**Background**

Schools and hobby clubs want a small robot car for first lessons in sensing and programming. It drives across the floor, notices a wall or box ahead, backs off and drives on by itself. We sell teaching kits from a catalogue and expect to sell 3,000 of these a year. It is the cheap entry to the range, so cost comes before finish. Tooling may be shared with other kits.

**Goals**

- Run at 0.6 m/s or more on fresh batteries.
- Turn round in a gangway 300 mm wide without shunting.
- Notice a wall or box at least 100 mm high, straight ahead, and stop within 200 mm of noticing it.
- Drive for a 45-minute lesson on one set of batteries.
- Let a pupil change any battery without tools.

**Constraints**

- It must stand, wired and ready, in a storage box 190 mm long, 145 mm wide and 125 mm high.
- Mass at most 500 g with batteries.
- Dry, level indoor floors, with edges up to 1.5 mm such as tape and joints.
- The supply is 9 V from ordinary block batteries (6F22, 44 × 25.5 × 16.5 mm without terminals).
- Existing lessons assume an Uno-format controller, 68.6 × 53.3 mm, with a USB type B socket.
- If the car misses an obstacle, the front takes a 30 N knock at sensor height and must not break.
- A stalled wheel or a short between motor leads must do no lasting harm.
- School workshops have hand tools, glue and a soldering iron, and must be able to build and repair it.

# The design

**What the brief asks of the drive**

Positions below are in mm from the axle, x rearward. I plan for 410 g. About two fifths rests on the front support (an estimate), which leaves 0.61 × 4.0 N / 2 = 1.2 N on each driven wheel. On rubber that wheel slips at about 1.2 N × 0.035 m = 0.04 N m.

The hardest regular task is a 1.5 mm floor edge under the front support. A 16 mm ball meets it at 36°, so the push is 1.57 N × tan 36° = 1.1 N, or 0.020 N m per wheel.

**Turning in 300 mm, and where everything sits**

|Choice|Option|Result|
|---|---|---|
|Steering|Steered front axle|At 35° lock and 60 mm wheelbase the car still needs a gangway of about 320 mm: fails|
||Four driven wheels|Two more gear motors and the batteries to feed them bring it to about 550 g: fails|
||**Two driven wheels and a ball**|Turns on the spot|
|Floor plan|One deck|Parts cover about 13,000 mm² before wires and finger room, so it needs a much larger plate; gearboxes are held on one face only|
||**Two decks**|Fits 142 × 97; gearboxes are held top and bottom|
|Sensor|Swept by a servo|Sees to the sides, but adds a motor, current and cost|
||**Fixed**|The car turns instead|

The farthest point from the turning centre is the edge of a sensor can, 134 ahead and 20 to the side: √(134² + 20²) = 135.5, so the car sweeps 271 mm.

The decks stand 22.5 apart, the height of the gearbox. That room also takes a 16.5 battery on 2 mm tape with 4 mm of headroom. The two lower batteries lie crosswise ahead of the tyres. The nearer one clears the tyre by 4.25, so both slide out sideways with the chassis shut. Two more lie on top.

**From 9,600 rpm to 200**

A 70 mm wheel at 200 rpm gives 0.73 m/s. A size 130 motor turns about 9,600 rpm on the 5.4 V left to it, so the reduction is 48:1. Four spur stages give it: 23/9 × 34/11 × 31/14 × 33/12 = 48.1. A crown gear would let the motor lie lengthwise, but its mesh depends on axial setting. Spur gears tolerate the float of loose, cheap parts.

The last three centre distances are all 11.25, so the gears share two lines: a fixed 1.5 steel pin and the output shaft's own tail. The motors point inboard, back to back, with 1.6 between their shaft ends.

|Wheel drive|Torque|
|---|---|
|Needed at a 1.5 mm edge|0.020 N m|
|Tyre slips|0.04 N m|
|Motor stalled at 6 V: 0.0036 × 48.1 × 0.7|0.12 N m|
|Peak on the sagging supply|0.08 N m|

At 0.08 N m the last mesh carries 0.08 / 0.00825 = 9.7 N, or about 11 N with friction: about 30 MPa at the root of a 2.6 mm acetal tooth. The shaft runs directly in the ABS case, since it turns at only 200 rpm and its outer bearing carries only about 10 N.

A bought gear motor would save the moulds. Our own case fills the deck gap and carries a 4 mm dowel into each deck, 27 ahead of its bolts. With 0.15 play in each hole, the axle can skew by only about 0.3°. The moulds pay only if other kits share them.

**A sensor bracket that leans on the deck**

The sensor centre is 67.5 above the floor. Half of its 15° beam is 7.5°, so it meets the floor 510 mm out, well beyond the 200 mm that matters.

The bracket is 3 mm acrylic. If the foot took the whole knock, 30 N × 42.25 mm = 1,270 N mm would act on 13.2 mm of width beside the screw holes. That is 64 MPa, about what acrylic bears for a moment. So the upper deck's nose stands 2 mm behind the upright and catches it. I estimate that this leaves under 30 MPa in the foot and the upright's leg. The strips under the can holes, 4.35 high, carry the knock from the clamp screws to the leg and aren't worked out yet.

**Pieces and how they are made**

|Pieces|Material|Process|Why|
|---|---|---|---|
|Decks, motor mounts|MDF, 2.5|Laser-cut|No tooling; slots and holes locate the gear motors|
|Foot, upright, clamp plate|Acrylic, 3|Laser-cut|All flat; the foot is also tapped M3|
|Deck spacers|PA6|Sawn tube, tapped|Simple at 9,000 a year|
|Gearbox halves, wheel centres|ABS|Moulded|Bosses, cradle and bearings in one; drafted walls|
|First to third gears|Acetal|Moulded|Low friction on pin and shaft|
|Pinion, output shaft|PA6|Moulded|Pinion grips the motor shaft; different plastic from the acetal gears|
|Motor strap|PP|Moulded|Springs over its lugs|
|Tyres|Natural rubber|Press-moulded|Grip; stretched into a groove|
|Battery and board pads|Foam tape|Die-cut|No holes or brackets|
|Controller, driver|FR4|Etched and soldered|Usual way to make circuit boards|

Bought in: motors, thermal cut-outs, fuse, ball caster, sensor module, gear pins, switch, connectors and screws.

**Three batteries for the motors, one for the controller**

One block battery has about 13 Ω inside. At the 0.35 A that two motors draw, it would lose 4.5 V. Three in parallel lose 0.35 × 4.3 = 1.5 V. Each has its own diode, so none charges another. The fourth feeds the controller, whose 5 V also runs the driver's logic, away from the sagging motor rail.

The bridge bears 1 A a channel. Between it and the supply terminal lies a resettable fuse, which holds 0.75 A and is meant to open on a short. It is sure to open only from 1.5 A, and a short draws little more: diode and bridge leave 6.7 V, and 6.7 / 4.3 = 1.6 A at most.

With one wheel held the supply gives 0.65 A, which the fuse lets pass. So each motor's black lead runs through a thermal cut-out, 1.1 thick, glued to the flat of the can under the strap. It opens at 77 °C and resets itself. I estimate that the can warms by 40 °C per watt. Driving makes at most 0.175 A × 5.4 V = 0.95 W in each motor, so about 63 °C in a room at 25 °C. A held motor makes 0.65² × 6 Ω = 2.5 W and would reach about 125 °C. With both wheels held the motors share 0.85 A: each makes 0.43² × 6 Ω = 1.1 W and reaches about 69 °C, too cool to open its cut-out.

The motor leads and the motor supply rise through 5.5 mm holes in the upper deck to screw terminals. The controller's battery leads go round the deck's edge to a plug. Signal wires are plug-in jumpers.

**Building and opening it**

1. Build each gearbox from its outer half: pin, output shaft, third, second and first gears, inner half. Add the motor with its cut-out glued on, then strap and mount.
2. Fit foot, front spacer, caster and rear spacers to the lower deck.
3. Glue the motor mounts into their slots and fit the lower batteries.
4. Thread the leads and screw on the upper deck.
5. Add sensor head, boards, upper batteries, jumpers and wheels.

To open it, take off the sensor head by its one screw from below and free the wiring to the lower deck. Then undo the front deck screw and the two rear screws from below. The upper deck lifts off with its batteries.

**Check against the brief**

- Speed 0.6 m/s: met by calculation, 0.73 on fresh batteries; it falls as they age.
- Gangway 300 mm: met, 271.
- Noticing and stopping within 200 mm: to be tested. Braking shifts weight off the driven wheels and leaves about 4 m/s², so it takes 0.73² / (2 × 4) = 0.07 m, plus 0.07 m for a 0.1 s delay. At 200 mm the beam's top is at 67.5 + 26 = 94 mm, so a 100 mm wall fills it.
- 45 minutes: to be tested. Nominally 3 × 0.35 Ah / 0.35 A = 3 h, but zinc-carbon cells give much less at this current. The controller's battery gives 0.12 A and must stay above the 7 V or so that its regulator needs. If either runs short, the set must be alkaline; its lower resistance raises the stall and short currents, which must then be worked out again.
- Battery change without tools: met by estimate. About 25 N on the battery's end twists the tape free, but each change uses a new strip.
- Box 190 × 145 × 125: met at 169 × about 128 × about 110, over the plug's leads and the wire loops.
- Mass 500 g: met by estimate, 410; to be weighed.
- Edges of 1.5 mm: met by calculation; an edge of 3 can stop the car.
- 9 V blocks, Uno format (68.58 × 53.34), USB type B: met.
- 30 N knock: not shown yet. The strips under the can holes have to be worked out, and the upright made taller there if they are too weak; then to be tested. The foot's threads are only 3 mm long.
- Stall and short: not shown yet. With one wheel held the supply gives 0.65 A. The bridge bears 1 A a channel and shuts down if it overheats itself, but it doesn't sense the motor. The fuse holds 0.75, so only the thermal cut-out guards the hot motor. Its 77 °C lies between about 63 in driving and 125 when held. With both wheels held, at about 69, the cut-outs stay closed and the fuse isn't sure to open. Tests must show that it stays closed through a lesson's driving and opens before a held motor is harmed, that both motors bear being held together, and that a short does no harm even if the fuse is slow to open. Since a short's 1.6 A is over the bridge's 1 A, a smaller fuse for each motor has to be worked out before release, to hold at 0.175 A and open by 0.43.
- School tools: met, with crimping pliers for one splice; other leads are soldered, and the mounts and cut-outs glued.
- 3,000 a year at low cost: not costed; parts, labour and the moulds' share must be priced first.

Two weak spots come from the cheap choices. At 200 mm the beam is only 53 mm wide, so a chair leg in front of one wheel is missed. Turns are timed, not measured, so their angle drifts with the batteries.

design.py (build123d, millimetres) builds the pieces and their assembly, and ends with product, the parts list, where each made piece names the folder of its shop programs. Its other words: bodies: what moves as one, the first standing still; joins: how the copies of a body hold; joints: a tree, each at 0 in the pose drawn; holds_by: the pair that keeps a setting, or hand, or load; couples: gears, screws, belts and cables; rolls: how it runs on the floor; cables: drawn only; order: each copy with the way it comes from, and how far; show: about six seconds of the product at work; along: threaded on before the wire is fixed; yearly: how many are made in a year; spec: the ratings, loads, sizes and flows of such a product; drives: what moves each axis. Part 1 of 2:

FILE: design.py
"""Two-wheel obstacle-avoiding robot car: two MDF decks, two 48:1 gear motors, a ball caster and an ultrasonic sensor.

x runs rearward, y to the car's right, z up; the axle lies at x = 0.
"""
import math

from build123d import *


# ---- Chassis
WHEEL_D = 70
AXLE_Z = WHEEL_D / 2
DECK_T = 2.5
DECK_GAP = 22.5  # the gearboxes fill it
LOWER_TOP = AXLE_Z - DECK_GAP / 2
LOWER_Z = LOWER_TOP - DECK_T
UPPER_Z = LOWER_TOP + DECK_GAP
UPPER_TOP = UPPER_Z + DECK_T
NOSE_X, CHAMFER_X, STEP_X, TAIL_X = -120, -96, -61, 22
NOSE_W, FRONT_W, WAIST_W, REAR_W = 54, 93, 89, 97
SLOT_X, SLOT_Y, SLOT_L, SLOT_W = -94.5, 32, 11, 3
WIRE_HOLE_D = 5.5
MOTOR_WIRE_X, MOTOR_WIRE_Y = -48.5, 21
SUPPLY_WIRE_AT = (-47, 12)  # hole for the battery leads
M3, M3_CORE, M3_CLEAR, M3_FLATS = 3, 2.5, 3.4, 5.5
TAB_PLAY = 0.3
PIN_DRAFT = 0.6
SPACER_D, SPACER_BORE, SPACER_THREAD_L, SPACER_LEAD_IN = 7, M3_CORE, 9.5, 0.4  # tapped M3 at both ends
REAR_POST_X, REAR_POST_Y = -2, 26  # under the upper batteries; the chassis is opened by their screws from below
MOUNT_W, MOUNT_TAB, MOUNT_PLAY = 14, 8, 0.15  # a mount plate inboard of each gearbox, glued into the lower deck
ROD_L, ROD_IN = 25, 8  # threaded rod from the front spacer down through deck and caster

# ---- Bought ball caster on three M3 x 5 standoffs; the top of its flange is z = 0
CASTER_X, CASTER_PCD, CASTER_FLANGE_D = -96.5, 29, 36
BALL_D, BALL_PROUD, BALL_PLAY = 16, 4.5, 0.15
BED_BALL_D, BED_RINGS = 1.5, [(0, 1), (22, 6), (44, 12), (66, 16)]  # the small balls: angle from the top, count
RACE_T, RACE_ANGLE = 0.6, 74
CUP_T, CUP_D, DISC_T, CASTER_RISE = 0.6, 21, 0.8, 5
DISC_Z = LOWER_Z - CASTER_RISE
BALL_Z = BALL_D / 2 - DISC_Z
CASTER_HOLES = [(CASTER_PCD / 2 * math.cos(math.radians(a)), CASTER_PCD / 2 * math.sin(math.radians(a))) for a in (180, -60, 60)]
CASTER_POSTS = [(CASTER_X + x, y) for x, y in CASTER_HOLES]
DECK_POSTS = [CASTER_POSTS[0], (REAR_POST_X, -REAR_POST_Y), (REAR_POST_X, REAR_POST_Y)]

# ---- Wheel; its z points outward from the tyre's middle
TRACK = 114
TYRE_W, TYRE_SHOULDER = 10, 0.8
TREAD_COUNT, TREAD_R, TREAD_DEPTH = 36, 2.6, 0.9
RIM_D, RIM_LIP, RIM_STEP_W, RIM_STEP_H = 57, 1.8, 0.8, 0.5
BED_D, BED_W, BED_FLARE = 54.4, 6, 0.2  # groove that keeps the tyre on
WEB_D, WEB_TOP, WEB_T, WEB_BEVEL = 49, 2.8, 2, 0.4
WEB_HOLES, WEB_HOLE_D, WEB_PCD, WEB_PHASE = 8, 6.5, 34, 30
CAP_D, CAP_TOP_D, CAP_H = 20, 15, 1.4
NAVE_D, NAVE_H, NAVE_BORE, NAVE_DEPTH = 6.4, 0.6, 3, 4
HUB_D, HUB_END, HUB_GAP = 9, -8.7, 0.8  # the gap lies between hub and gearbox
RIB_D, RIB_PITCH, RIB_CRUSH, SOCKET_PLAY = 1, 2.2, 0.1, 0.1  # two crush ribs on each flat of the socket
PRESS, TYRE_STRETCH = 0.04, 1.2  # the tyre is moulded 2% under its seat

# ---- Gear train: 9:23, 11:34, 14:31, 12:33 = 48.1:1
MODULE, PRESSURE_ANGLE, BACKLASH, DEDENDUM, ROOT_FLARE = 0.5, 20, 0.13, 1.35, 0.1
STAGES = [(9, 23, 0.4), (11, 34, 0.4), (14, 31, 0.25), (12, 33, 0.3)]  # pinion, wheel, profile shift
TOWARD = (0, 0, 180, 0)  # the way from each pinion to its wheel
PIN_X = -MODULE * sum(STAGES[3][:2]) / 2
MOTOR_X = PIN_X - MODULE * sum(STAGES[0][:2]) / 2
END_PLAY, RUN_PLAY = 0.1, 0.1  # the centres of a mesh move 0.17 at most: its contact ratio stays over 1, and its tips clear the roots
LEAD_IN = 0.3
# Heights above the gearbox's inner face: underside, top of the wheel, top of the pinion
FIRST_Z, SECOND_Z, THIRD_Z, OUTPUT_Z = (2.6, 4.7, 7.85), (5.15, 7.45, 10.9), (7.95, 10.45, 13.85), (11, 13.6, 13.85)
PINION_H = 5.2
RECESS_IN, RECESS_OUT, RECESS_DEPTH, RECESS_FLANK = 2, 5.6, 0.6, 0.3  # a ring under the third gear keeps its gate's stub off the gears below
PIN_D, PIN_L, PIN_Z, PIN_END_ROOM = 1.5, 15.8, 1.2, 0.3  # a needle roller at its longest, and the room past its end in the inner case
PIN_PRESS, PIN_PLAY, PIN_BOSS_D, PIN_FLOOR = 0.025, 0.04, 4.1, 1  # pressed home in the outer case, a slip fit in the inner one
TAIL_D, JOURNAL_D, SHAFT_CORE_D, SHAFT_CORE_L = 3.9, 6.2, 1.8, 13
SHAFT_D, SHAFT_FLAT, SHAFT_L = 5.4, 3.7, 9  # double-flat shaft of TT and BO gear motors

# ---- Gearbox; its z points outward from the inner face, its origin lies on the axle
BOX_T, BOX_WALL, BOX_SIDE, BOX_DRAFT, BOX_CORNER, BOX_BLEND = 16, 1.6, 1.4, 1, 2.5, 0.8
BOX_Y = 31.5  # inner face from the car's middle; the motors lie back to back, with room between their shafts' ends
DOWEL_X, DOWEL_D, DOWEL_L = -14, 4, 2  # a moulded dowel in each deck aims the axle
BOX_FRONT, BOX_REAR = -28.5, 17
BOX_SPLIT = BOX_T / 2
BOLT_X, BOLT_Y, BOLT_BOSS_D = 13, 6.5, 6
CASE_SCREW_X, CASE_SCREW_Y, CASE_BOSS_D, CASE_SEAT = -20, 7.8, 5.2, 1.2
PEG_X, PEG_Y, PEG_D, PEG_L, PEG_BOSS_D = -6.5, 9.5, 1.4, 2, 3.4
CRADLE_H, CRADLE_WALL, CRADLE_GAP, CRADLE_PLAY = 9.5, 1.4, 10, 0.1
SEAT_D, SEAT_H = 9.4, 2.1  # sets the motor back, so that its shaft ends under the third gear
LUG_W, LUG_OUT, LUG_Z, LUG_L = 3.6, 0.8, -3.5, 3
STRAP_W, STRAP_T, STRAP_END, STRAP_DRAFT, STRAP_EYE_D = 10, 1.4, -1.3, 0.6, 14
STRAP_TAPER = 3  # of the legs' edges, along which the mould's halves shut
SNAP_ROOM = 0.25  # between lug and window when the strap lies on the motor
STRAP_WINDOW_W, STRAP_WINDOW_L = LUG_W + 0.4, SNAP_ROOM + LUG_L + 0.5

# ---- Size 130 motor, to the FA-130 outline
MOTOR_D, MOTOR_FLAT, MOTOR_L, MOTOR_CAN_L, MOTOR_WALL = 20.1, 15.1, 25, 20, 0.5
MOTOR_BOSS_D, MOTOR_BOSS_H, MOTOR_SHAFT_D, MOTOR_SHAFT_OUT = 6.1, 1.6, 2, 9.4
MOTOR_SHAFT_L = 38  # its rear end stands out of the rear boss
REAR_BOSS_D, REAR_BOSS_H = 10, 2.3
ARMATURE_D, ARMATURE_Z, ARMATURE_L, COMMUTATOR_D = 12.6, -13.5, 8, 3.4
BRUSH_Y, BRUSH_Z, BRUSH_W, BRUSH_OUT = 5.5, -22.8, 1.8, 10.5
CRADLE_X = MOTOR_FLAT / 2 + CRADLE_PLAY + CRADLE_WALL  # outer face of a cheek from the motor's axis
MOTOR_BACK = SEAT_H + MOTOR_L
PINION_Z = MOTOR_SHAFT_OUT - SEAT_H - PINION_H  # pressed on flush with the shaft's end
CUTOUT_L, CUTOUT_W, CUTOUT_T, CUTOUT_Z = 6, 3.8, 1.1, -15  # thermal cut-out on the can's front flat, where the strap leaves 1.3
CUTOUT_SPAN, CUTOUT_TAB_W, CUTOUT_TAB_T, CUTOUT_TAB_Z = 12.2, 2.4, 0.2, 0.7

# ---- Sensor bracket and HC-SR04 module
ACRYLIC_T = 3
SENSOR_Z, UPRIGHT_X = 67.5, -122  # the upright's rear face, on which the sensor board lies
OVAL_W, OVAL_H, CLAMP_PITCH = 64, 25, 54
UPRIGHT_W, UPRIGHT_TAB = 20, 5
WINDOW_W, WINDOW_TOP, WINDOW_BOTTOM = 15, 8, -9.7
NOTCH_W, NOTCH_DEPTH = 13, 6.5
NUT_SLOT_W, NUT_SLOT_H, NUT_SLOT_Z, SCREW_SLOT_W, SCREW_SLOT_H = 5.7, 2.7, 4.5, M3_CLEAR, 11  # M3 nut, ISO 4032
FOOT_FRONT, FOOT_REAR, FOOT_W, FOOT_CORNER = -129, -105, 32, 2
FOOT_NOTCH_X, FOOT_NOTCH_W = -109, 13
FOOT_HOLE_X, FOOT_HOLE_Y = -110, 11.2  # tapped M3 for two black screws from below the deck
FOOT_TOP = LOWER_TOP + ACRYLIC_T
UPRIGHT_MID = UPRIGHT_X - ACRYLIC_T / 2
SENSOR_W, SENSOR_H, SENSOR_CHIP_H, SENSOR_CRYSTAL_Y = 45, 20, 2.4, -7
CAN_D, CAN_L, CAN_PITCH, CAN_WALL, CAN_MOUTH, CAN_PLAY = 16, 12, 26, 0.5, 13, 0.3
SENSOR_PIN_BACK, SENSOR_PIN_UP, SENSOR_PLUG_UP = 5.5, 8.5, 10.5

# ---- Circuit boards
PCB_T, PITCH, POST = 1.6, 2.54, 0.64
BOARD_PAD = (24, 7, 3)  # foam tape
PAD_CORNER = 1
BOARD_Z = UPPER_TOP + BOARD_PAD[2]
BOARD_TOP = BOARD_Z + PCB_T
BOARD_HOLE_D, LEAD_L = 3.2, 2.8  # leads reach 1.2 below the board
SOCKET_H, HEADER_H, HEADER_PIN_H = 8.5, 2.5, 8.5
DIP_ROWS, DIP_SOCKET_H, DIP_H = 7.62, 4.2, 3.5
JUMPER_L, JUMPER_PIN = 14, 6
CONTACT_GRIP = 0.03
POST_HOLE = POST - CONTACT_GRIP
# Controller: outline, holes and sockets of the Uno R3 format; its x runs to the car's right, its y forward
UNO_AT = (-50.6, -25.3)
UNO_OUTLINE = [(0, 0), (66.04, 0), (66.04, 2.54), (68.58, 5.08), (68.58, 37.85), (66.04, 40.39), (66.04, 51.82), (64.52, 53.34), (0, 53.34)]
UNO_HOLES = [(13.97, 2.54), (15.24, 50.8), (66.04, 7.62), (66.04, 35.56)]
POWER_STRIP, ANALOG_STRIP, LOW_STRIP, HIGH_STRIP = (36.83, 2.54), (57.15, 2.54), (54.61, 50.8), (30.23, 50.8)
USB_AT, USB_L, USB_W, USB_H = (-6.35, 38.1), 16.3, 12, 10.9  # USB type B, from its mouth
USB_FLAP, USB_SEAM = 4.5, 3
JACK_AT, JACK_L, JACK_W, JACK_H, JACK_AXIS = (-1.8, 7.62), 14.5, 9, 11, 6.5  # 5.5 x 2.1 DC jack, from its mouth
MCU_AT, RESET_AT, CRYSTAL_AT, REGULATOR_AT = (46.7, 16.5), (6.3, 49.9), (18.9, 26.2), (7, 17.3)
CAPACITORS_AT = [(17.6, 9.4), (24.85, 9.4)]
ICSP_AT = [(64.9, 27.9, 0), (18.2, 45.5, 90)]
UNO_PADS = [(14, 18.5), (35, 44), (50, 33), (50, 7.6)]
USB_LEADS = [(x, y) for x in (13.01, 15.01) for y in (-1.25, 1.25)]
USB_LEGS = [(10.3, -6.02), (10.3, 6.02)]
JACK_BLADES = [(13.7, 0, 90), (7.7, 0, 90), (10.7, -4.7, 0)]
CRYSTAL_PITCH, DISC_CAP_PITCH = 4.88, 2.5
# Driver; its axes are the car's
DRIVER_AT, DRIVER_L, DRIVER_W = (-24, 1), 38, 40
DRIVER_HOLE_PITCH = (32, 34)
BRIDGE_AT, SUPPLY_BLOCK_AT, DISC_CAP_AT, FUSE_AT = (6, 0), (-14.5, 2), (-7.6, 3), (-7.6, -3.5)
FUSE_SIZE = (3.2, 4.5, 1)  # size 1812
MOTOR_BLOCK_X, INPUT_X, DRIVER_ROW, DRIVER_PAD_Y = 8.5, -2.6, 13.5, 8.6
BLOCK_PITCH, BLOCK_FRONT, BLOCK_BACK, BLOCK_H, BLOCK_WIRE_Z = 5, 4, 3.6, 10, 3.6
BLOCK_TONGUE = (1, 0.7, 6.2)

# ---- Supply
BATTERY_W, BATTERY_T, BATTERY_L, BATTERY_R = 25.5, 16.5, 44, 3  # IEC 6F22
BATTERY_RIM, BATTERY_SINK, JACKET_T = 1.3, 0.6, 0.4
STUD_PITCH, STUD_D, STUD_SOCKET_D, STUD_H, STUD_GAP = 12.7, 5.8, 8.4, 3, 0.5
RIVET_D, RIVET_HEAD_D, RIVET_L = 3, 4.5, 1.5
CLIP_L, CLIP_W, CLIP_T, CLIP_SEAM = 28, 15, 2.4, 0.7
BATTERY_PAD = (24, 10, 2)  # a strip of foam tape across the middle: 25 N on the battery's end twists it off
TOP_BATTERY_X, TOP_BATTERY_Y, TOP_PAD_X = -20, 35.5, 6
LOW_BATTERY_X, LOW_BATTERY_Y, LOW_PAD_Y = {-1: -58, 1: -52}, 1.5, 26
TOP_BATTERY_Z = UPPER_TOP + BATTERY_PAD[2] + BATTERY_T / 2
LOW_BATTERY_Z = LOWER_TOP + BATTERY_PAD[2] + BATTERY_T / 2
CLIP_MID = BATTERY_L + STUD_H + CLIP_T / 2
PLUG_D, PLUG_L, PLUG_OUT, PLUG_TAIL, PLUG_DROOP = 10, 22, 2, 12, 6
BARREL_D, BARREL_BORE, BARREL_L = 5.5, 2.1, 11
SWITCH_X = 10.5
SWITCH_L, SWITCH_W, SWITCH_RIM, SWITCH_DEPTH, SWITCH_TILT = 21, 15, 2, 12.5, 10
SWITCH_CUT_L, SWITCH_CUT_W = 19.2, 13  # cut-out of a 21 x 15 rocker switch
SWITCH_TAB_W, SWITCH_TAB_T, SWITCH_TAB_L, SWITCH_TABS = 4.8, 0.8, 7.5, (0, 7)
DIODE_D, DIODE_L, DIODE_WIRE_D, DIODE_LEAD, DIODE_SLEEVE, DIODE_PITCH = 2.7, 5.2, 0.8, 5, 4, 2.5  # DO-41, on the switch's input tab
SPLICE_D, SPLICE_L, SPLICE_AT = 5.6, 14, (-38, -4)  # closed-end crimp on the black battery leads, from its mouth
NUT_H, LOCK_NUT_H, WASHER_T = 2.4, 4, 0.5

UP = (Align.CENTER, Align.CENTER, Align.MIN)
DOWN = (Align.CENTER, Align.CENTER, Align.MAX)
ALONG = (Align.MIN, Align.CENTER, Align.MIN)
SIDES = (-1, 1)  # left, right
ABOVE, BELOW, AHEAD, BEHIND = (0, 0, 1), (0, 0, -1), (-1, 0, 0), (1, 0, 0)


def polar(r, degrees):
    return r * math.cos(math.radians(degrees)), r * math.sin(math.radians(degrees))


def pair(x, y):
    return [(x, s * y) for s in SIDES]


def lead_in(d, align, size=LEAD_IN):
    """What a chamfer takes from the mouth of a hole that runs up or down from its place."""
    ends = (d / 2 + size, d / 2 - 0.1)
    with BuildPart() as cone:
        Cone(*(ends if align == UP else ends[::-1]), size + 0.1, align=align)
    return cone.part


def drafted(d, length, align):
    """A pin or cored hole that is d wide at its root and narrows along its length, away from its place."""
    ends = (d / 2, d / 2 - length * math.tan(math.radians(PIN_DRAFT)))
    with BuildPart() as pin:
        Cone(*(ends if align == UP else ends[::-1]), length, align=align)
    return pin.part


# ---------------------------------------------------------------- chassis
def deck_outline():
    """What both decks share: outline, nose slots, post holes, and the slot and dowel hole of each gear motor."""
    step = (REAR_W - WAIST_W) / 2
    with BuildSketch() as deck:
        with BuildLine():
            Polyline((STEP_X - step, WAIST_W / 2), (CHAMFER_X, FRONT_W / 2), (NOSE_X, NOSE_W / 2), (NOSE_X, 0))
            RadiusArc((STEP_X - step, WAIST_W / 2), (STEP_X, REAR_W / 2), -1.3 * step)
            Polyline((STEP_X, REAR_W / 2), (TAIL_X, REAR_W / 2), (TAIL_X, 0))
            mirror(about=Plane.XZ)
        make_face()
        with Locations(*[(SLOT_X, s * SLOT_Y) for s in SIDES]):
            SlotOverall(SLOT_L, SLOT_W, mode=Mode.SUBTRACT)
        with Locations(*DECK_POSTS):
            Circle(M3_CLEAR / 2, mode=Mode.SUBTRACT)
        with Locations(*pair(BOLT_X, BOX_Y - DECK_T / 2)):
            Rectangle(MOUNT_TAB + MOUNT_PLAY, DECK_T + MOUNT_PLAY, mode=Mode.SUBTRACT)
        with Locations(*pair(DOWEL_X, BOX_Y + BOX_SPLIT)):
            Circle((DOWEL_D + MOUNT_PLAY) / 2, mode=Mode.SUBTRACT)
    return deck.sketch


def make_lower_deck():
    with BuildPart() as deck:
        extrude(deck_outline(), amount=DECK_T)
        with Locations(*CASTER_POSTS[1:], *pair(FOOT_HOLE_X, FOOT_HOLE_Y)):
            Hole(M3_CLEAR / 2)
    return deck.part


def make_upper_deck():
    with BuildPart() as deck:
        extrude(deck_outline(), amount=DECK_T)
        with Locations(SUPPLY_WIRE_AT, *[(MOTOR_WIRE_X, s * MOTOR_WIRE_Y) for s in SIDES]):
            Hole(WIRE_HOLE_D / 2)
        with Locations((SWITCH_X, 0)):
            Box(SWITCH_CUT_W, SWITCH_CUT_L, DECK_T, align=UP, mode=Mode.SUBTRACT)
    return deck.part


def make_motor_mount():
    with BuildPart() as mount:
        with BuildSketch():
            Rectangle(MOUNT_W, DECK_GAP)
            Rectangle(MOUNT_TAB, DECK_GAP + 2 * DECK_T)
            chamfer([v for v in vertices() if abs(v.Y) > DECK_GAP / 2 + 1], 0.5)
            with GridLocations(0, 2 * BOLT_Y, 1, 2):
                Circle(M3_CLEAR / 2, mode=Mode.SUBTRACT)
        extrude(amount=DECK_T)
    return mount.part


def make_deck_spacer():
    with BuildPart() as spacer:
        Cylinder(SPACER_D / 2, DECK_GAP, align=UP)
        Hole(SPACER_BORE / 2)
        for z, way in ((0, UP), (DECK_GAP, DOWN)):
            with Locations((0, 0, z)):
                Cylinder(M3 / 2, SPACER_THREAD_L, align=way, mode=Mode.SUBTRACT)
                add(lead_in(M3, way, SPACER_LEAD_IN), mode=Mode.SUBTRACT)
    return spacer.part


def pad(length, width, thickness):
    with BuildPart() as tape:
        with BuildSketch():
            RectangleRounded(length, width, PAD_CORNER)
        extrude(amount=thickness)
    return tape.part


def make_battery_pad():
    return pad(*BATTERY_PAD)


def make_board_pad():
    return pad(*BOARD_PAD)


# ---------------------------------------------------------------- caster
def make_caster_disc():
    """The flange with the hardened race in its middle."""
    race = BALL_D / 2 + BED_BALL_D + 0.02
    with BuildPart() as disc:
        Cylinder(CASTER_FLANGE_D / 2, DISC_T, align=DOWN)
        with Locations((0, 0, BALL_Z)):
            Sphere(race + RACE_T)
            Sphere(race, mode=Mode.SUBTRACT)
        split(bisect_by=Plane.XY.offset(BALL_Z + race * math.cos(math.radians(RACE_ANGLE))))
        with Locations(*CASTER_HOLES):
            Hole(M3_CLEAR / 2)
    return disc.part


def make_caster_cup():
    """The cover that keeps all the balls in."""
    r, top, lip = CUP_D / 2, -DISC_T, BALL_PROUD - DISC_Z
    with BuildPart() as cup:
        with BuildSketch(Plane.XZ):
            Polygon((CASTER_FLANGE_D / 2, top), (r - CUP_T, top), (r - CUP_T, BALL_Z), (BALL_D / 2 - CUP_T, lip + CUP_T), (0, lip + CUP_T), (0, lip),
                    (BALL_D / 2 - CUP_T / 2, lip), (r, BALL_Z - CUP_T / 3), (r, top - CUP_T), (CASTER_FLANGE_D / 2, top - CUP_T), align=None)
            fillet([v for v in vertices() if abs(v.Y - BALL_Z) < CUP_T], 3)
        revolve()
        with Locations((0, 0, BALL_Z)):
            Sphere(BALL_D / 2 + BALL_PLAY, mode=Mode.SUBTRACT)
        with Locations(*CASTER_HOLES):
            Hole(M3_CLEAR / 2)
    return cup.part


def make_caster_bed():
    """The small balls that carry the large one; those on their way back round the race are left out."""
    with BuildPart() as bed:
        for angle, count in BED_RINGS:
            rise, radius = polar((BALL_D + BED_BALL_D) / 2 + 0.01, angle)
            with Locations((0, 0, BALL_Z + rise)), PolarLocations(radius, count):
                Sphere(BED_BALL_D / 2)
    return bed.part


def make_caster_spacer():
    with BuildPart() as standoff:
        Cylinder(0.59 * M3_FLATS, CASTER_RISE, align=UP)
        chamfer(standoff.edges().filter_by(GeomType.CIRCLE), 0.08 * M3_FLATS)
        with BuildSketch():
            RegularPolygon(M3_FLATS / 2, 6, major_radius=False, rotation=30)
        extrude(amount=CASTER_RISE, mode=Mode.INTERSECT)
        Hole(M3 / 2)
    return standoff.part


def make_ball():
    with BuildPart() as ball:
        Sphere(BALL_D / 2)
    return ball.part


# ---------------------------------------------------------------- wheels
def rim_seat():
    """The line on which tyre and rim meet, from the inner side outward."""
    half = [(RIM_D / 2, TYRE_W / 2), (RIM_D / 2, BED_W / 2 + BED_FLARE), (BED_D / 2, BED_W / 2)]
    return [(r, -z) for r, z in half] + half[::-1]


def double_flat(length, less=0.0):
    """The shaft's end from its shoulder: parallel flats, drafted rounds."""
    with BuildPart() as end:
        add(drafted(SHAFT_D - less, length, UP))
        Box(2 * SHAFT_D, SHAFT_FLAT - less, length, align=UP, mode=Mode.INTERSECT)
    return end.part


def make_wheel():
    under, cap = WEB_TOP - WEB_T, WEB_TOP + CAP_H
    lip, step, nave = RIM_D / 2 - RIM_LIP, TYRE_W / 2 - RIM_STEP_H, cap + NAVE_H
    with BuildPart() as wheel:
        with BuildSketch(Plane.XZ):
            Polygon((0, HUB_END), (HUB_D / 2, HUB_END), (HUB_D / 2 + 0.2, under + CAP_H), (CAP_TOP_D / 2 - 0.5, under + CAP_H), (CAP_D / 2 - 0.5, under),
                    (lip - 1.4, under), (lip - 1.1, -BED_W / 2), (lip, -TYRE_W / 2), *rim_seat(),
                    (lip + RIM_STEP_W, TYRE_W / 2), (lip + RIM_STEP_W - 0.1, step), (lip, step), (WEB_D / 2, WEB_TOP), (CAP_D / 2, WEB_TOP), (CAP_TOP_D / 2, cap),
                    (NAVE_D / 2, cap), (NAVE_D / 2 - 0.3, nave), (0, nave), align=None)
            fillet([v for v in vertices() if min(abs(v.Y - under), abs(v.Y - under - CAP_H)) < 0.01], 0.8)
            fillet([v for v in vertices() if CAP_TOP_D / 2 <= v.X <= CAP_D / 2 and v.Y > WEB_TOP - 0.01], 1.5)
        revolve()
        with PolarLocations(WEB_PCD / 2, WEB_HOLES, WEB_PHASE):
            Hole(WEB_HOLE_D / 2)
            with Locations((0, 0, WEB_TOP)):
                Cone(WEB_HOLE_D / 2, WEB_HOLE_D / 2 + WEB_BEVEL, WEB_BEVEL, align=DOWN, mode=Mode.SUBTRACT)
        with Locations((0, 0, HUB_END - HUB_GAP)):  # socket for the double-flat shaft
            add(double_flat(SHAFT_L, -SOCKET_PLAY), mode=Mode.SUBTRACT)
        chamfer(wheel.faces().sort_by(Axis.Z)[0].inner_wires()[0].edges(), 0.4)
        with Locations((0, 0, HUB_END + 1)), GridLocations(RIB_PITCH, SHAFT_FLAT - RIB_CRUSH + RIB_D, 2, 2):
            Cone(RIB_D / 4, RIB_D / 2, 1, align=UP)
            with Locations((0, 0, 1)):
                Cylinder(RIB_D / 2, SHAFT_L - HUB_GAP - 2, align=UP)
        Hole(SHAFT_CORE_D / 2 + 0.2)
        with Locations((0, 0, nave)):
            Cone(NAVE_BORE / 2 - 0.1, NAVE_BORE / 2, NAVE_DEPTH, align=DOWN, mode=Mode.SUBTRACT)
    return wheel.part


def make_tyre():
    with BuildPart() as tyre:
        with BuildSketch(Plane.XZ):
            Polygon(*[(r - TYRE_STRETCH / 2, z) for r, z in rim_seat()[::-1]], (WHEEL_D / 2, -TYRE_W / 2), (WHEEL_D / 2, TYRE_W / 2), align=None)
            fillet(vertices().group_by(Axis.X)[-1], TYRE_SHOULDER)
            chamfer([v for v in vertices() if v.X < RIM_D / 2 and abs(v.Y) > TYRE_W / 2 - 0.01], TYRE_STRETCH / 2 + 0.05)  # lead-in
        revolve()
        with PolarLocations(WHEEL_D / 2 + TREAD_R - TREAD_DEPTH, TREAD_COUNT, 180 / TREAD_COUNT):
            Hole(TREAD_R)
    return tyre.part


# ---------------------------------------------------------------- gears
def teeth(count, shift, phase):
    """Involute outline with a tooth at the angle phase; pinions under 12 teeth have shortened tips, and the wheels' teeth widen at the root."""
    angle, pitch = math.radians(PRESSURE_ANGLE), MODULE * count / 2
    base, root = pitch * math.cos(angle), pitch - MODULE * (DEDENDUM - shift)
    tip = pitch + MODULE * ((0.9 if count < 12 else 1) + shift)
    thick = MODULE * (math.pi / 2 + 2 * shift * math.tan(angle)) - BACKLASH / 2
    involute = lambda a: math.tan(a) - a
    half = lambda r: math.degrees(thick / (2 * pitch) + involute(angle) - involute(math.acos(min(base / r, 1))))
    start = max(base, root)
    foot = half(start) + (math.degrees(ROOT_FLARE / root) if shift < 0 and root < base else 0)
    with BuildSketch() as outline:
        with BuildLine():
            for k in range(count):
                at, step = phase + k * 360 / count, 360 / count
                for s in SIDES:
                    ThreePointArc(*[polar(r, at + s * half(r)) for r in (start, (start + tip) / 2, tip)])
                    if root < base:
                        Line(polar(root, at + s * foot), polar(base, at + s * half(base)))
                ThreePointArc(polar(tip, at - half(tip)), polar(tip, at), polar(tip, at + half(tip)))
                ThreePointArc(polar(root, at + foot), polar(root, at + step / 2), polar(root, at + step - foot))
        make_face()
    return outline.sketch


def driven_teeth(stage):
    _, count, shift = STAGES[stage]
    return teeth(count, -shift, TOWARD[stage] + 180 + 180 / count)


def driving_teeth(stage):
    count, _, shift = STAGES[stage]
    return teeth(count, shift, TOWARD[stage])


def compound_gear(stage, levels, on_tail=False):
    """The wheel of one stage under the pinion of the next; on the output shaft's tail, the bore has the tail's draft."""
    height, bore = levels[2] - levels[0], (TAIL_D if on_tail else PIN_D) + RUN_PLAY
    with BuildPart() as gear:
        extrude(driven_teeth(stage), amount=levels[1] - levels[0], dir=(0, 0, 1))
        extrude(driving_teeth(stage + 1), amount=height, dir=(0, 0, 1))
        if on_tail:
            with Locations((0, 0, OUTPUT_Z[0] - levels[0])):
                add(drafted(bore, OUTPUT_Z[0], DOWN), mode=Mode.SUBTRACT)
        else:
            Hole(bore / 2)
        with Locations((0, 0, height)):
            add(lead_in(bore, DOWN), mode=Mode.SUBTRACT)
    return gear.part


def make_pinion():
    with BuildPart() as pinion:
        extrude(driving_teeth(0), amount=PINION_H, dir=(0, 0, 1))
        Hole((MOTOR_SHAFT_D - PRESS) / 2)
        Cone(MOTOR_SHAFT_D / 2 + 0.2, (MOTOR_SHAFT_D - PRESS) / 2, 0.3, align=UP, mode=Mode.SUBTRACT)
    return pinion.part


def make_first_gear():
    return compound_gear(0, FIRST_Z)


def make_second_gear():
    return compound_gear(1, SECOND_Z, on_tail=True)


def make_third_gear():
    with BuildPart() as gear:
        add(compound_gear(2, THIRD_Z))
        with BuildSketch(Plane.XZ):  # recess for the gate; the hub inside it bears on the first gear
            Polygon((RECESS_IN, 0), (RECESS_OUT, 0), (RECESS_OUT - RECESS_FLANK, RECESS_DEPTH), (RECESS_IN + RECESS_FLANK, RECESS_DEPTH), align=None)
        revolve(mode=Mode.SUBTRACT)
    return gear.part


def make_output_shaft():
    with BuildPart() as shaft:
        with BuildSketch(Plane.XY.offset(OUTPUT_Z[0])):
            add(driven_teeth(3))
        extrude(amount=OUTPUT_Z[1] - OUTPUT_Z[0])
        with Locations((0, 0, OUTPUT_Z[0])):
            add(drafted(TAIL_D, OUTPUT_Z[0] - 0.3, DOWN))
            Cylinder(JOURNAL_D / 2 + 1.2, OUTPUT_Z[2] - OUTPUT_Z[0], align=UP)  # thrust collar
        with Locations((0, 0, OUTPUT_Z[2])):
            add(drafted(JOURNAL_D, BOX_T + 0.4 - OUTPUT_Z[2], UP))
        chamfer(shaft.faces().sort_by(Axis.Z)[-1].edges(), LEAD_IN)
        with Locations((0, 0, BOX_T)):
            add(double_flat(SHAFT_L))
        chamfer(shaft.faces().sort_by(Axis.Z)[-1].edges() + shaft.faces().sort_by(Axis.Z)[0].edges(), 0.3)
        with Locations((0, 0, BOX_T + SHAFT_L)):
            add(drafted(SHAFT_CORE_D, SHAFT_CORE_L, DOWN), mode=Mode.SUBTRACT)
    return shaft.part


# ---------------------------------------------------------------- gearbox
def box_outline(inset=0.0):
    with BuildSketch() as outline:
        with Locations(((BOX_FRONT + BOX_REAR) / 2, 0)):
            RectangleRounded(BOX_REAR - BOX_FRONT - 2 * inset, DECK_GAP - 2 * inset, BOX_CORNER - inset)
    return outline.sketch


def box_room(way):
    """The room for the gears in the half that lies that way from the split."""
    with BuildPart() as room:
        with BuildSketch(Plane.XY.offset(BOX_SPLIT)):
            add(box_outline(BOX_SIDE))
            for x, y, d in ((CASE_SCREW_X, CASE_SCREW_Y, CASE_BOSS_D), (PEG_X, PEG_Y, PEG_BOSS_D)):
                with Locations(*pair(x, y + d)):
                    SlotCenterToCenter(2 * d, d, rotation=90, mode=Mode.SUBTRACT)
            with Locations(*pair(BOLT_X + BOLT_BOSS_D, BOLT_Y + BOLT_BOSS_D)):
                RectangleRounded(3 * BOLT_BOSS_D, 3 * BOLT_BOSS_D, BOLT_BOSS_D / 2 - 0.8, mode=Mode.SUBTRACT)
            offset(amount=-BOX_BLEND)  # in and out again: rounds the corners between bosses and wall
            offset(amount=BOX_BLEND)
        extrude(amount=BOX_SPLIT - BOX_WALL, dir=(0, 0, way), taper=BOX_DRAFT)
        fillet(room.faces().sort_by(Axis.Z)[-1 if way > 0 else 0].edges(), BOX_BLEND / 2)
    return room.part


def box_half(way):
    with BuildPart() as half:
        with BuildSketch(Plane.XY.offset(BOX_SPLIT)):
            add(box_outline())
        extrude(amount=BOX_SPLIT, dir=(0, 0, way), taper=BOX_DRAFT)
        with BuildSketch(Plane.XY.offset(BOX_SPLIT)):  # its half of both dowels
            with Locations((DOWEL_X, 0)):
                Rectangle(DOWEL_D / 2, DECK_GAP + 2 * DOWEL_L, align=(Align.MIN, Align.CENTER))
            chamfer(vertices().group_by(Axis.X)[-1], 0.5)
        revolve(axis=Axis((DOWEL_X, 0, BOX_SPLIT), (0, -way, 0)), revolution_arc=180)
        add(box_room(way), mode=Mode.SUBTRACT)
        with Locations(*[(x, y, BOX_SPLIT) for x, y in pair(BOLT_X, BOLT_Y)]):
            add(drafted(M3_CLEAR, BOX_SPLIT, UP if way > 0 else DOWN), mode=Mode.SUBTRACT)
    return half.part


def motor_section(more=0.0):
    with BuildSketch() as section:
        Circle(MOTOR_D / 2 + more)
        Rectangle(MOTOR_FLAT + 2 * more, 2 * MOTOR_D, mode=Mode.INTERSECT)
    return section.sketch


def make_inner_case():
    with BuildPart() as case:
        add(box_half(-1))
        with Locations((0, 0, BOX_WALL)):  # the second gear rests on this bearing
            Cone(TAIL_D / 2 + 1.5, TAIL_D / 2 + 1.4, SECOND_Z[0] - END_PLAY - BOX_WALL, align=UP)
        with Locations((0, 0, OUTPUT_Z[0])):
            add(drafted(TAIL_D + RUN_PLAY, OUTPUT_Z[0], DOWN), mode=Mode.SUBTRACT)
        with Locations((0, 0, SECOND_Z[0] - END_PLAY)):
            add(lead_in(TAIL_D, DOWN), mode=Mode.SUBTRACT)
        with Locations((PIN_X, 0, FIRST_Z[0] - END_PLAY)):  # the first gear rests on this boss
            Cylinder(PIN_BOSS_D / 2, FIRST_Z[0] - END_PLAY - BOX_WALL, align=DOWN)
            Cylinder((PIN_D + PIN_PLAY) / 2, FIRST_Z[0] - END_PLAY - PIN_Z + PIN_END_ROOM, align=DOWN, mode=Mode.SUBTRACT)
            add(lead_in(PIN_D + PIN_PLAY, DOWN), mode=Mode.SUBTRACT)
        with Locations(*[(x, y, BOX_SPLIT) for x, y in pair(CASE_SCREW_X, CASE_SCREW_Y)]):
            add(drafted(1.8, BOX_SPLIT - 1, DOWN), mode=Mode.SUBTRACT)  # pilots for 2.2 tapping screws
        with Locations(*[(x, y, BOX_SPLIT) for x, y in pair(PEG_X, PEG_Y)]):
            Cylinder(PEG_D / 2 + 0.05, PEG_L + 0.4, align=DOWN, mode=Mode.SUBTRACT)
        with Locations((MOTOR_X, 0)):
            add(drafted(SEAT_D, SEAT_H, DOWN))
            Hole((MOTOR_BOSS_D + CRADLE_PLAY) / 2, depth=SEAT_H + 1)
        with Locations((MOTOR_X, 0, -SEAT_H)):
            add(lead_in(MOTOR_BOSS_D + CRADLE_PLAY, UP), mode=Mode.SUBTRACT)
        with BuildSketch():  # the motor's cradle
            with Locations((MOTOR_X, 0)):
                add(motor_section(CRADLE_PLAY + CRADLE_WALL))
                add(motor_section(CRADLE_PLAY), mode=Mode.SUBTRACT)
                Rectangle(CRADLE_GAP, 2 * MOTOR_D, mode=Mode.SUBTRACT)
        extrude(amount=CRADLE_H, dir=(0, 0, -1), taper=BOX_DRAFT * 0.6)
        with BuildSketch(Plane.XZ.shift_origin((MOTOR_X, 0, 0))):  # lugs for the strap
            Polygon((CRADLE_X - 0.5, LUG_Z), (CRADLE_X - 0.5, LUG_Z - LUG_L), (CRADLE_X - 0.1, LUG_Z - LUG_L), (CRADLE_X + LUG_OUT, LUG_Z - 0.6), (CRADLE_X + LUG_OUT, LUG_Z), align=None)
            mirror(about=Plane.YZ)
        extrude(amount=LUG_W / 2, both=True)
    return case.part


def make_outer_case():
    floor, seat = BOX_T - BOX_WALL, PIN_Z + PIN_L - THIRD_Z[2] - END_PLAY
    with BuildPart() as case:
        add(box_half(1))
        with Locations((0, 0, floor)):
            Cylinder(JOURNAL_D / 2 + 1.5, floor - OUTPUT_Z[2] - END_PLAY, align=DOWN)
        with Locations((0, 0, OUTPUT_Z[2])):
            add(drafted(JOURNAL_D + RUN_PLAY, BOX_T, UP), mode=Mode.SUBTRACT)
            add(lead_in(JOURNAL_D + RUN_PLAY, UP, LEAD_IN + END_PLAY), mode=Mode.SUBTRACT)
        with Locations((PIN_X, 0, THIRD_Z[2] + END_PLAY)):  # the pin's boss runs through the wall
            add(drafted(PIN_BOSS_D, seat + PIN_FLOOR, UP))
            Cylinder((PIN_D - PIN_PRESS) / 2, seat, align=UP, mode=Mode.SUBTRACT)
            add(lead_in(PIN_D - PIN_PRESS, UP), mode=Mode.SUBTRACT)
        with Locations(*[(x, y, BOX_T) for x, y in pair(CASE_SCREW_X, CASE_SCREW_Y)]):
            Cylinder(2.25, CASE_SEAT, align=DOWN, mode=Mode.SUBTRACT)
            with Locations((0, 0, -BOX_SPLIT)):
                add(drafted(2.55, BOX_SPLIT, UP), mode=Mode.SUBTRACT)
        with Locations(*[(x, y, BOX_SPLIT) for x, y in pair(PEG_X, PEG_Y)]):
            Cylinder(PEG_D / 2, PEG_L, align=DOWN)
        chamfer(case.edges().group_by(Axis.Z)[0], 0.3)
    return case.part


def strap_form(inside):
    """The strap's outer body, or the room between its legs."""
    less = STRAP_T if inside else 0
    length, width = MOTOR_BACK + STRAP_T - less + STRAP_END, STRAP_W + 4 * less
    with BuildPart() as form:
        with BuildSketch(Plane.XY.offset(STRAP_END)):
            Rectangle(2 * (CRADLE_X + 0.05 + STRAP_T - less), 2 * width)
        extrude(amount=length, dir=(0, 0, -1), taper=STRAP_DRAFT)
        fillet(form.faces().sort_by(Axis.Z)[0].edges().filter_by(Axis.Y), 2.2 - less)
        with BuildSketch(Plane.YZ.shift_origin((0, 0, STRAP_END - length / 2))):  # the legs narrow toward the eye
            Trapezoid(width, length, 90 - STRAP_TAPER, rotation=180)
        extrude(amount=MOTOR_D, both=True, mode=Mode.INTERSECT)
    return form.part


def make_motor_strap():
    with BuildPart() as strap:
        add(strap_form(False))
        add(strap_form(True), mode=Mode.SUBTRACT)
        with Locations((0, 0, -MOTOR_BACK)):  # eye round the motor's rear boss
            Cylinder(STRAP_EYE_D / 2, STRAP_T, align=DOWN)
        Hole(REAR_BOSS_D / 2 + 0.15, depth=2 * MOTOR_L)
        with Locations((0, 0, LUG_Z + SNAP_ROOM)):  # windows that hook on the lugs
            Box(2 * MOTOR_D, STRAP_WINDOW_W, STRAP_WINDOW_L, align=DOWN, mode=Mode.SUBTRACT)
    return strap.part


# ---------------------------------------------------------------- motor: front face on z = 0, shaft toward +z
def make_motor_can():
    with BuildPart() as can:
        extrude(motor_section(), amount=-MOTOR_CAN_L)
        with BuildSketch(Plane.XY.offset(-MOTOR_WALL)):
            add(motor_section(-MOTOR_WALL))
        extrude(amount=-MOTOR_CAN_L, mode=Mode.SUBTRACT)
        Cylinder(MOTOR_BOSS_D / 2, MOTOR_BOSS_H, align=UP)  # holds the front bush
        Hole(MOTOR_SHAFT_D / 2 + 0.02)
    return can.part


def make_motor_brushes():
    leaf = [(-BRUSH_OUT, BRUSH_Y), (-6, BRUSH_Y), (-3, COMMUTATOR_D / 2 + 0.02), (2, COMMUTATOR_D / 2 + 0.02)]
    with BuildPart() as brushes:
        with BuildSketch(Plane.XY.offset(BRUSH_Z)):
            Polygon(*leaf, *[(x, y + 0.3) for x, y in leaf[::-1]], align=None)
            mirror(about=Plane.XZ)
        extrude(amount=BRUSH_W)
    return brushes.part


def make_motor_cap():
    with BuildPart() as cap:
        with BuildSketch(Plane.XY.offset(-MOTOR_L)):
            add(motor_section())
        extrude(amount=MOTOR_L - MOTOR_CAN_L)
        with BuildSketch(Plane.XY.offset(1.5 - MOTOR_L)):
            add(motor_section(-1.2))
        extrude(amount=MOTOR_L, mode=Mode.SUBTRACT)
        with Locations((0, 0, -MOTOR_L)):
            Cylinder(REAR_BOSS_D / 2, REAR_BOSS_H, align=DOWN)  # holds the rear bush
        Hole(MOTOR_SHAFT_D / 2 + 0.02)
        add(make_motor_brushes(), mode=Mode.SUBTRACT)
    return cap.part


def make_motor_magnets():
    with BuildPart() as magnets:
        with BuildSketch(Plane.XY.offset(ARMATURE_Z - 2)):
            Circle(MOTOR_D / 2 - MOTOR_WALL)
            Circle(ARMATURE_D / 2 + 0.4, mode=Mode.SUBTRACT)
            Rectangle(MOTOR_D, 8, mode=Mode.SUBTRACT)
            Rectangle(12, 2 * MOTOR_D, mode=Mode.INTERSECT)
        extrude(amount=ARMATURE_L + 4)
    return magnets.part


def make_motor_armature():
    with BuildPart() as armature:
        with BuildSketch(Plane.XY.offset(ARMATURE_Z)):  # three laminated poles
            Circle(ARMATURE_D / 2)
            Circle(ARMATURE_D / 2 - 1, mode=Mode.SUBTRACT)
            with PolarLocations(ARMATURE_D / 2, 3, 60):
                Rectangle(4, 2, mode=Mode.SUBTRACT)
            with PolarLocations(3, 3):
                Rectangle(6, 2)
            Circle(1.9)
        extrude(amount=ARMATURE_L)
        with Locations((0, 0, MOTOR_SHAFT_OUT)):
            Cylinder(MOTOR_SHAFT_D / 2, MOTOR_SHAFT_L, align=DOWN)
        chamfer(armature.edges().sort_by(Axis.Z)[-1], 0.3)
        with Locations((0, 0, 1.6 - MOTOR_L)):
            Cylinder(COMMUTATOR_D / 2, 6, align=UP)
        with Locations((0, 0, -MOTOR_WALL - END_PLAY)):
            Cylinder(1.6, 2, align=DOWN)  # thrust sleeve
    return armature.part


def make_motor_winding():
    with BuildPart() as winding:
        with PolarLocations(3.3, 3):
            with Locations((0, 0, ARMATURE_Z + ARMATURE_L / 2)):
                Box(2.6, 5, ARMATURE_L + 3)
        fillet(winding.edges().filter_by(lambda e: abs(e.length - 2.6) < 0.01), 1.4)
        add(make_motor_armature(), mode=Mode.SUBTRACT)
    return winding.part


def make_motor_cutout():
    """Lies on the can's flat; its tabs stand clear of the can and reach past the strap on both sides."""
    with BuildPart() as cutout:
        Box(CUTOUT_L, CUTOUT_W, CUTOUT_T, align=UP)
        with Locations((0, 0, CUTOUT_TAB_Z)):
            Box(CUTOUT_SPAN, CUTOUT_TAB_W, CUTOUT_TAB_T, align=DOWN)
    return cutout.part


# ---------------------------------------------------------------- sensor bracket: plates are drawn about the sensor's centre
def oval():
    with BuildSketch() as plate:
        SlotOverall(OVAL_W, OVAL_H)
        with GridLocations(CLAMP_PITCH, 0, 2, 1):
            Circle(M3_CLEAR / 2, mode=Mode.SUBTRACT)
    return plate.sketch


def make_upright():
    base = FOOT_TOP - SENSOR_Z
    with BuildPart() as upright:
        with BuildSketch():
            add(oval())
            Rectangle(UPRIGHT_W, -base, align=(Align.CENTER, Align.MAX))
            with Locations(*[(s * (UPRIGHT_W - UPRIGHT_TAB) / 2, base) for s in SIDES]):
                Rectangle(UPRIGHT_TAB, ACRYLIC_T - TAB_PLAY, align=(Align.CENTER, Align.MAX))
            chamfer(vertices().group_by(Axis.Y)[0], 0.5)
            with GridLocations(CAN_PITCH, 0, 2, 1):
                Circle((CAN_D + CAN_PLAY) / 2, mode=Mode.SUBTRACT)
            with Locations((0, (WINDOW_TOP + WINDOW_BOTTOM) / 2)):  # window for the crystal
                Rectangle(WINDOW_W, WINDOW_TOP - WINDOW_BOTTOM, mode=Mode.SUBTRACT)
            with Locations((0, base)):  # cross slot for screw and captive nut
                Rectangle(SCREW_SLOT_W, SCREW_SLOT_H, align=(Align.CENTER, Align.MIN), mode=Mode.SUBTRACT)
            with Locations((0, base + NUT_SLOT_Z)):
                Rectangle(NUT_SLOT_W, NUT_SLOT_H, align=(Align.CENTER, Align.MIN), mode=Mode.SUBTRACT)
        extrude(amount=ACRYLIC_T)
    return upright.part


def make_clamp_plate():
    with BuildPart() as plate:
        with BuildSketch():
            add(oval())
            with Locations((0, OVAL_H / 2)):  # notch for the header
                Rectangle(NOTCH_W, 2 * NOTCH_DEPTH, mode=Mode.SUBTRACT)
        extrude(amount=ACRYLIC_T)
    return plate.part


def foot_outline():
    with BuildSketch() as outline:
        with Locations(((FOOT_FRONT + FOOT_REAR) / 2, 0)):
            RectangleRounded(FOOT_REAR - FOOT_FRONT, FOOT_W, FOOT_CORNER)
        with Locations((FOOT_NOTCH_X + FOOT_NOTCH_W / 2, 0)):  # clears the front spacer
            SlotCenterToCenter(FOOT_NOTCH_W, FOOT_NOTCH_W, mode=Mode.SUBTRACT)
        with Locations(*pair(UPRIGHT_MID, (UPRIGHT_W - UPRIGHT_TAB) / 2)):
            Rectangle(ACRYLIC_T + TAB_PLAY, UPRIGHT_TAB + TAB_PLAY, mode=Mode.SUBTRACT)
        with Locations((UPRIGHT_MID, 0)):
            Circle(M3_CLEAR / 2, mode=Mode.SUBTRACT)
    return outline.sketch


def make_bracket_foot():
    with BuildPart() as foot:
        extrude(foot_outline(), amount=ACRYLIC_T)
        with Locations(*pair(FOOT_HOLE_X, FOOT_HOLE_Y)):
            Hole(M3 / 2)
    return foot.part


# ---------------------------------------------------------------- sensor module: the board's front on z = 0, header up
def make_sensor_board():
    with BuildPart() as board:
        Box(SENSOR_W, SENSOR_H, PCB_T, align=DOWN)
        with GridLocations(40, 16.5, 2, 2):
            Hole(0.9)
        with Locations((0, SENSOR_CRYSTAL_Y)), GridLocations(CRYSTAL_PITCH, 0, 2, 1):
            Hole(0.4)
    return board.part

def make_sensor_can():
    with BuildPart() as can:
        Cylinder(CAN_D / 2, CAN_L, align=UP)
        fillet(can.edges().sort_by(Axis.Z)[-1], 0.6)
        with Locations((0, 0, 2 * CAN_WALL)):
            Cylinder(CAN_D / 2 - CAN_WALL, CAN_L - 3 * CAN_WALL, align=UP, mode=Mode.SUBTRACT)
            Cylinder(CAN_MOUTH / 2, CAN_L, align=UP, mode=Mode.SUBTRACT)
    return can.part


def make_sensor_mesh():
    with BuildPart() as mesh:
        with BuildSketch(Plane.XY.offset(CAN_L - CAN_WALL)):
            Circle(CAN_D / 2 - CAN_WALL)
            with Locations(*[p for p in GridLocations(1, 1, 13, 13).local_locations if p.position.length < CAN_MOUTH / 2 - 0.3]):
                Rectangle(0.45, 0.45, mode=Mode.SUBTRACT)
        extrude(amount=-0.3)
    return mesh.part


def make_sensor_element():
    with BuildPart() as element:  # support ring, piezo disc, centre pin and cone
        with BuildSketch(Plane.XZ):
            Polygon((2.4, 2 * CAN_WALL), (3, 2 * CAN_WALL), (3, 4.5), (4.5, 4.5), (4.5, 5.1), (0.4, 5.1), (0.4, 5.5), (3.6, 7.2), (3.4, 7.5), (0, 5.8), (0, 4.5), (2.4, 4.5), align=None)
        revolve()
    return element.part


def make_sensor_chips():
    with BuildPart() as chips:  # amplifier, driver and timer on the back
        with Locations((-16, 0, -PCB_T), (16, 0, -PCB_T), (0, 0, -PCB_T)):
            Box(4, 9, SENSOR_CHIP_H, align=DOWN)
        with Locations((0, SENSOR_PIN_UP, -PCB_T)):  # the header's carrier
            Box(4 * PITCH, HEADER_H, HEADER_H, align=DOWN)
        add(make_sensor_pins(), mode=Mode.SUBTRACT)
    return chips.part


def make_sensor_pins():
    with BuildPart() as pins:
        with GridLocations(PITCH, 0, 4, 1):
            with Locations((0, SENSOR_PIN_UP, -PCB_T)):
                Box(POST, POST, SENSOR_PIN_BACK - PCB_T + POST / 2, align=DOWN)
            with Locations((0, SENSOR_PIN_UP, -SENSOR_PIN_BACK)):
                Box(POST, SENSOR_PLUG_UP - SENSOR_PIN_UP + JUMPER_PIN, POST, align=(Align.CENTER, Align.MIN, Align.CENTER))
    return pins.part


def make_crystal():
    with BuildPart() as crystal:  # HC-49/S
        with BuildSketch():
            SlotOverall(11, 4.6)
        extrude(amount=0.5)
        with BuildSketch():
            SlotOverall(10.2, 3.8)
        extrude(amount=3.5)
        fillet(crystal.faces().sort_by(Axis.Z)[-1].edges(), 0.4)
        with GridLocations(CRYSTAL_PITCH, 0, 2, 1):
            Cylinder(0.22, LEAD_L, align=DOWN)
    return crystal.part


# ---------------------------------------------------------------- boards and what stands on them
def make_controller_board():
    with BuildPart() as board:
        with BuildSketch():
            Polygon(*UNO_OUTLINE, align=None)
        extrude(amount=PCB_T)
        with Locations(*UNO_HOLES):
            Hole(BOARD_HOLE_D / 2)
        for strip, ways in ((POWER_STRIP, 8), (ANALOG_STRIP, 6), (LOW_STRIP, 8), (HIGH_STRIP, 10)):
            with Locations(strip), GridLocations(PITCH, 0, ways, 1):
                Hole(0.5)
        with Locations(*[Location((u, v), turn) for u, v, turn in ICSP_AT]), GridLocations(PITCH, PITCH, 2, 3):
            Hole(0.5)
        with Locations(MCU_AT), GridLocations(PITCH, DIP_ROWS, 14, 2):
            Hole(0.4)
        with Locations(CRYSTAL_AT), GridLocations(CRYSTAL_PITCH, 0, 2, 1):
            Hole(0.4)
        with Locations(USB_AT):
            with Locations(*USB_LEADS):
                Hole(0.46)
            with Locations(*USB_LEGS):
                Hole(1.16)
        with BuildSketch():
            with Locations(JACK_AT), Locations(*[Location((u, v), turn) for u, v, turn in JACK_BLADES]):
                SlotOverall(3, 1)
        extrude(amount=PCB_T, mode=Mode.SUBTRACT)
    return board.part


def make_driver_board():
    with BuildPart() as board:
        Box(DRIVER_L, DRIVER_W, PCB_T, align=UP)
        with GridLocations(*DRIVER_HOLE_PITCH, 2, 2):
            Hole(BOARD_HOLE_D / 2)
        with Locations(BRIDGE_AT), GridLocations(PITCH, DIP_ROWS, 8, 2):
            Hole(0.4)
        with Locations(DISC_CAP_AT), GridLocations(0, DISC_CAP_PITCH, 1, 2):
            Hole(0.4)
        with Locations((INPUT_X, 0)), GridLocations(PITCH, 2 * DRIVER_ROW, 2, 2):
            Hole(0.5)
        with Locations((MOTOR_BLOCK_X, 0)), GridLocations(BLOCK_PITCH, 2 * DRIVER_ROW, 2, 2):
            Hole(0.65)
        with Locations(SUPPLY_BLOCK_AT), GridLocations(0, BLOCK_PITCH, 1, 3):
            Hole(0.65)
    return board.part


def make_socket_strip(ways):
    with BuildPart() as strip:
        Box(ways * PITCH, PITCH, SOCKET_H, align=UP)
        with Locations((0, 0, SOCKET_H)), GridLocations(PITCH, 0, ways, 1):
            Box(1.4, 1.4, 0.7, align=DOWN, mode=Mode.SUBTRACT)
            Box(POST_HOLE, POST_HOLE, JUMPER_PIN + 0.5, align=DOWN, mode=Mode.SUBTRACT)
        with GridLocations(PITCH, 0, ways, 1):
            Box(POST, POST / 2, LEAD_L, align=DOWN)
    return strip.part


def make_header_pins(columns, rows):
    with BuildPart() as pins:
        with Locations((0, 0, -LEAD_L)), GridLocations(PITCH, PITCH, columns, rows):
            Box(POST, POST, LEAD_L + HEADER_PIN_H, align=UP)
        chamfer(pins.edges().group_by(Axis.Z)[-1], 0.15)
    return pins.part


def make_header_base(columns, rows):
    with BuildPart() as base:
        Box(columns * PITCH, rows * PITCH, HEADER_H, align=UP)
        chamfer(base.edges().filter_by(Axis.Z), 0.4)
        with GridLocations(PITCH, PITCH, columns, rows):
            Box(POST_HOLE, POST_HOLE, HEADER_H, align=UP, mode=Mode.SUBTRACT)
    return base.part


def make_dip_legs(count):
    with BuildPart() as legs:
        with Locations((0, 0, DIP_SOCKET_H)):
            with GridLocations(PITCH, DIP_ROWS, count // 2, 2):
                Box(1.4, 1.4, 2.2, align=UP)
        fillet([e for e in legs.edges().filter_by(Axis.X).group_by(Axis.Z)[-1] if abs(e.center().Y) > DIP_ROWS / 2], 0.8)
        with GridLocations(PITCH, DIP_ROWS, count // 2, 2):  # the socket's tails
            Cylinder(0.25, LEAD_L, align=DOWN)
    return legs.part


def make_dip_chip(count):
    """A chip on its socket, along x, with the notch at +x."""
    length = count / 2 * PITCH
    with BuildPart() as chip:
        Box(length, DIP_ROWS + PITCH, DIP_SOCKET_H, align=UP)
        with Locations((0, 0, DIP_SOCKET_H)):
            with GridLocations(length, 0, 2, 1):
                Box(3, 4.5, 2, mode=Mode.SUBTRACT)
            Box(length - 0.6, DIP_ROWS - 1.4, DIP_H, align=UP)
        chamfer(chip.faces().sort_by(Axis.Z)[-1].edges(), 0.4)
        with Locations((length / 2 - 0.3, 0, DIP_SOCKET_H + DIP_H)):
            Cylinder(1, 1.4, mode=Mode.SUBTRACT)
        with Locations((0, 0, DIP_SOCKET_H + DIP_H)), GridLocations(length - 4 * PITCH, 0, 2, 1):  # ejector marks
            Cylinder(0.9, 0.3, mode=Mode.SUBTRACT)
    return chip.part


def usb_mouth(width, height, bevel):
    with BuildSketch() as mouth:
        Rectangle(width, height)
        chamfer(vertices().group_by(Axis.Y)[-1], bevel)
    return mouth.sketch


def make_usb_shell():
    with BuildPart() as shell:
        Box(USB_L, USB_W, USB_H, align=ALONG)
        fillet(shell.edges().filter_by(Axis.X), 0.5)
        with BuildSketch(Plane.YZ.shift_origin((0, 0, USB_H / 2))):
            add(usb_mouth(9.2, 8.4, 1.5))
        extrude(amount=USB_L - 0.5, mode=Mode.SUBTRACT)
        with Locations((6, 0, USB_H / 2)), GridLocations(0, USB_W, 1, 2):  # lanced side springs
            with Locations((0, 0, -1.4), (0, 0, 1.4)):
                Box(7, 0.8, 0.5, mode=Mode.SUBTRACT)
        with Locations((USB_L - USB_FLAP / 2, 0, USB_H / 2)), GridLocations(0, USB_W, 1, 2):  # the rear cover's flaps, each caught in two windows
            Box(USB_FLAP, 0.5, USB_H - 2)
            with Locations((0, 0, -2), (0, 0, 2)):
                Box(1.4, 0.7, 1.6, mode=Mode.SUBTRACT)
        with Locations((USB_L - USB_SEAM, 0, USB_H)):  # the rear cover's seam
            Box(0.3, USB_W, 0.5, mode=Mode.SUBTRACT)
        with Locations(*USB_LEGS):
            Box(1.6, 0.8, 2 * LEAD_L)
        with Locations(*USB_LEADS):
            Cylinder(0.3, LEAD_L, align=DOWN)
    return shell.part


def make_usb_insert():
    with BuildPart() as insert:
        with BuildSketch(Plane.YZ.shift_origin((0, 0, USB_H / 2)).offset(0.5)):
            add(usb_mouth(9.2, 8.4, 1.5))
        extrude(amount=USB_L - 1)
        with BuildSketch(Plane.YZ.shift_origin((0, 0, USB_H / 2))):
            add(usb_mouth(8.45, 7.78, 1.4))
            Rectangle(5.6, 3.2, mode=Mode.SUBTRACT)
        extrude(amount=8.9, mode=Mode.SUBTRACT)
    return insert.part


def make_dc_jack():
    with BuildPart() as jack:
        Box(3.5, JACK_W, JACK_H, align=ALONG)
        with BuildSketch(Plane.YZ):
            with Locations((0, JACK_AXIS)):
                Circle(JACK_W / 2 - 0.3)
                Rectangle(JACK_W - 0.6, JACK_AXIS, align=(Align.CENTER, Align.MAX))
        extrude(amount=JACK_L)
        with BuildSketch(Plane.YZ):
            with Locations((0, JACK_AXIS)):
                Circle(BARREL_D / 2 + 0.4)
                Circle(BARREL_BORE / 2, mode=Mode.SUBTRACT)  # centre pin, plus
        extrude(amount=BARREL_L - PLUG_OUT, mode=Mode.SUBTRACT)
        with Locations(*[Location((u, v), turn) for u, v, turn in JACK_BLADES]):
            Box(2, 0.4, LEAD_L, align=DOWN)
            Box(2, 1.2, 2, align=UP)
    return jack.part


def make_reset_switch():
    with BuildPart() as switch:
        Box(6, 6, 3.4, align=UP)
        with Locations((0, 0, 3.4)), GridLocations(4.4, 4.4, 2, 2):
            Cylinder(0.45, 0.6)
        with GridLocations(7.5, 4.5, 2, 2):
            Box(1.6, 0.7, 0.8, align=UP)
    return switch.part


def make_reset_button():
    with BuildPart() as button:
        with Locations((0, 0, 3.4)):
            Cylinder(1.7, 1.2, align=UP)
        fillet(button.edges().sort_by(Axis.Z)[-1], 0.3)
    return button.part


def make_can_capacitor():
    with BuildPart() as capacitor:
        Box(6.6, 6.6, 0.8, align=UP)
        chamfer(capacitor.edges().filter_by(Axis.Z).group_by(Axis.Y)[-1], 1.2)
        Cylinder(3.15, 5.4, align=UP)
        fillet(capacitor.edges().sort_by(Axis.Z)[-1], 0.4)
        with Locations((0, 0, 1.8)):
            Torus(3.4, 0.5, mode=Mode.SUBTRACT)
    return capacitor.part


def make_disc_capacitor():
    with BuildPart() as capacitor:
        with Locations(Location((0, 0, 4), (0, 90, 0))):
            Cylinder(2.5, 2)
        fillet(capacitor.edges().filter_by(GeomType.CIRCLE), 0.8)
        with GridLocations(0, DISC_CAP_PITCH, 1, 2):
            Cylinder(0.25, 2 * LEAD_L)
    return capacitor.part


def make_fuse():
    with BuildPart() as fuse:
        Box(*FUSE_SIZE, align=UP)
        with GridLocations(0, FUSE_SIZE[1], 1, 2):  # notches of the plated ends
            Hole(0.5)
    return fuse.part
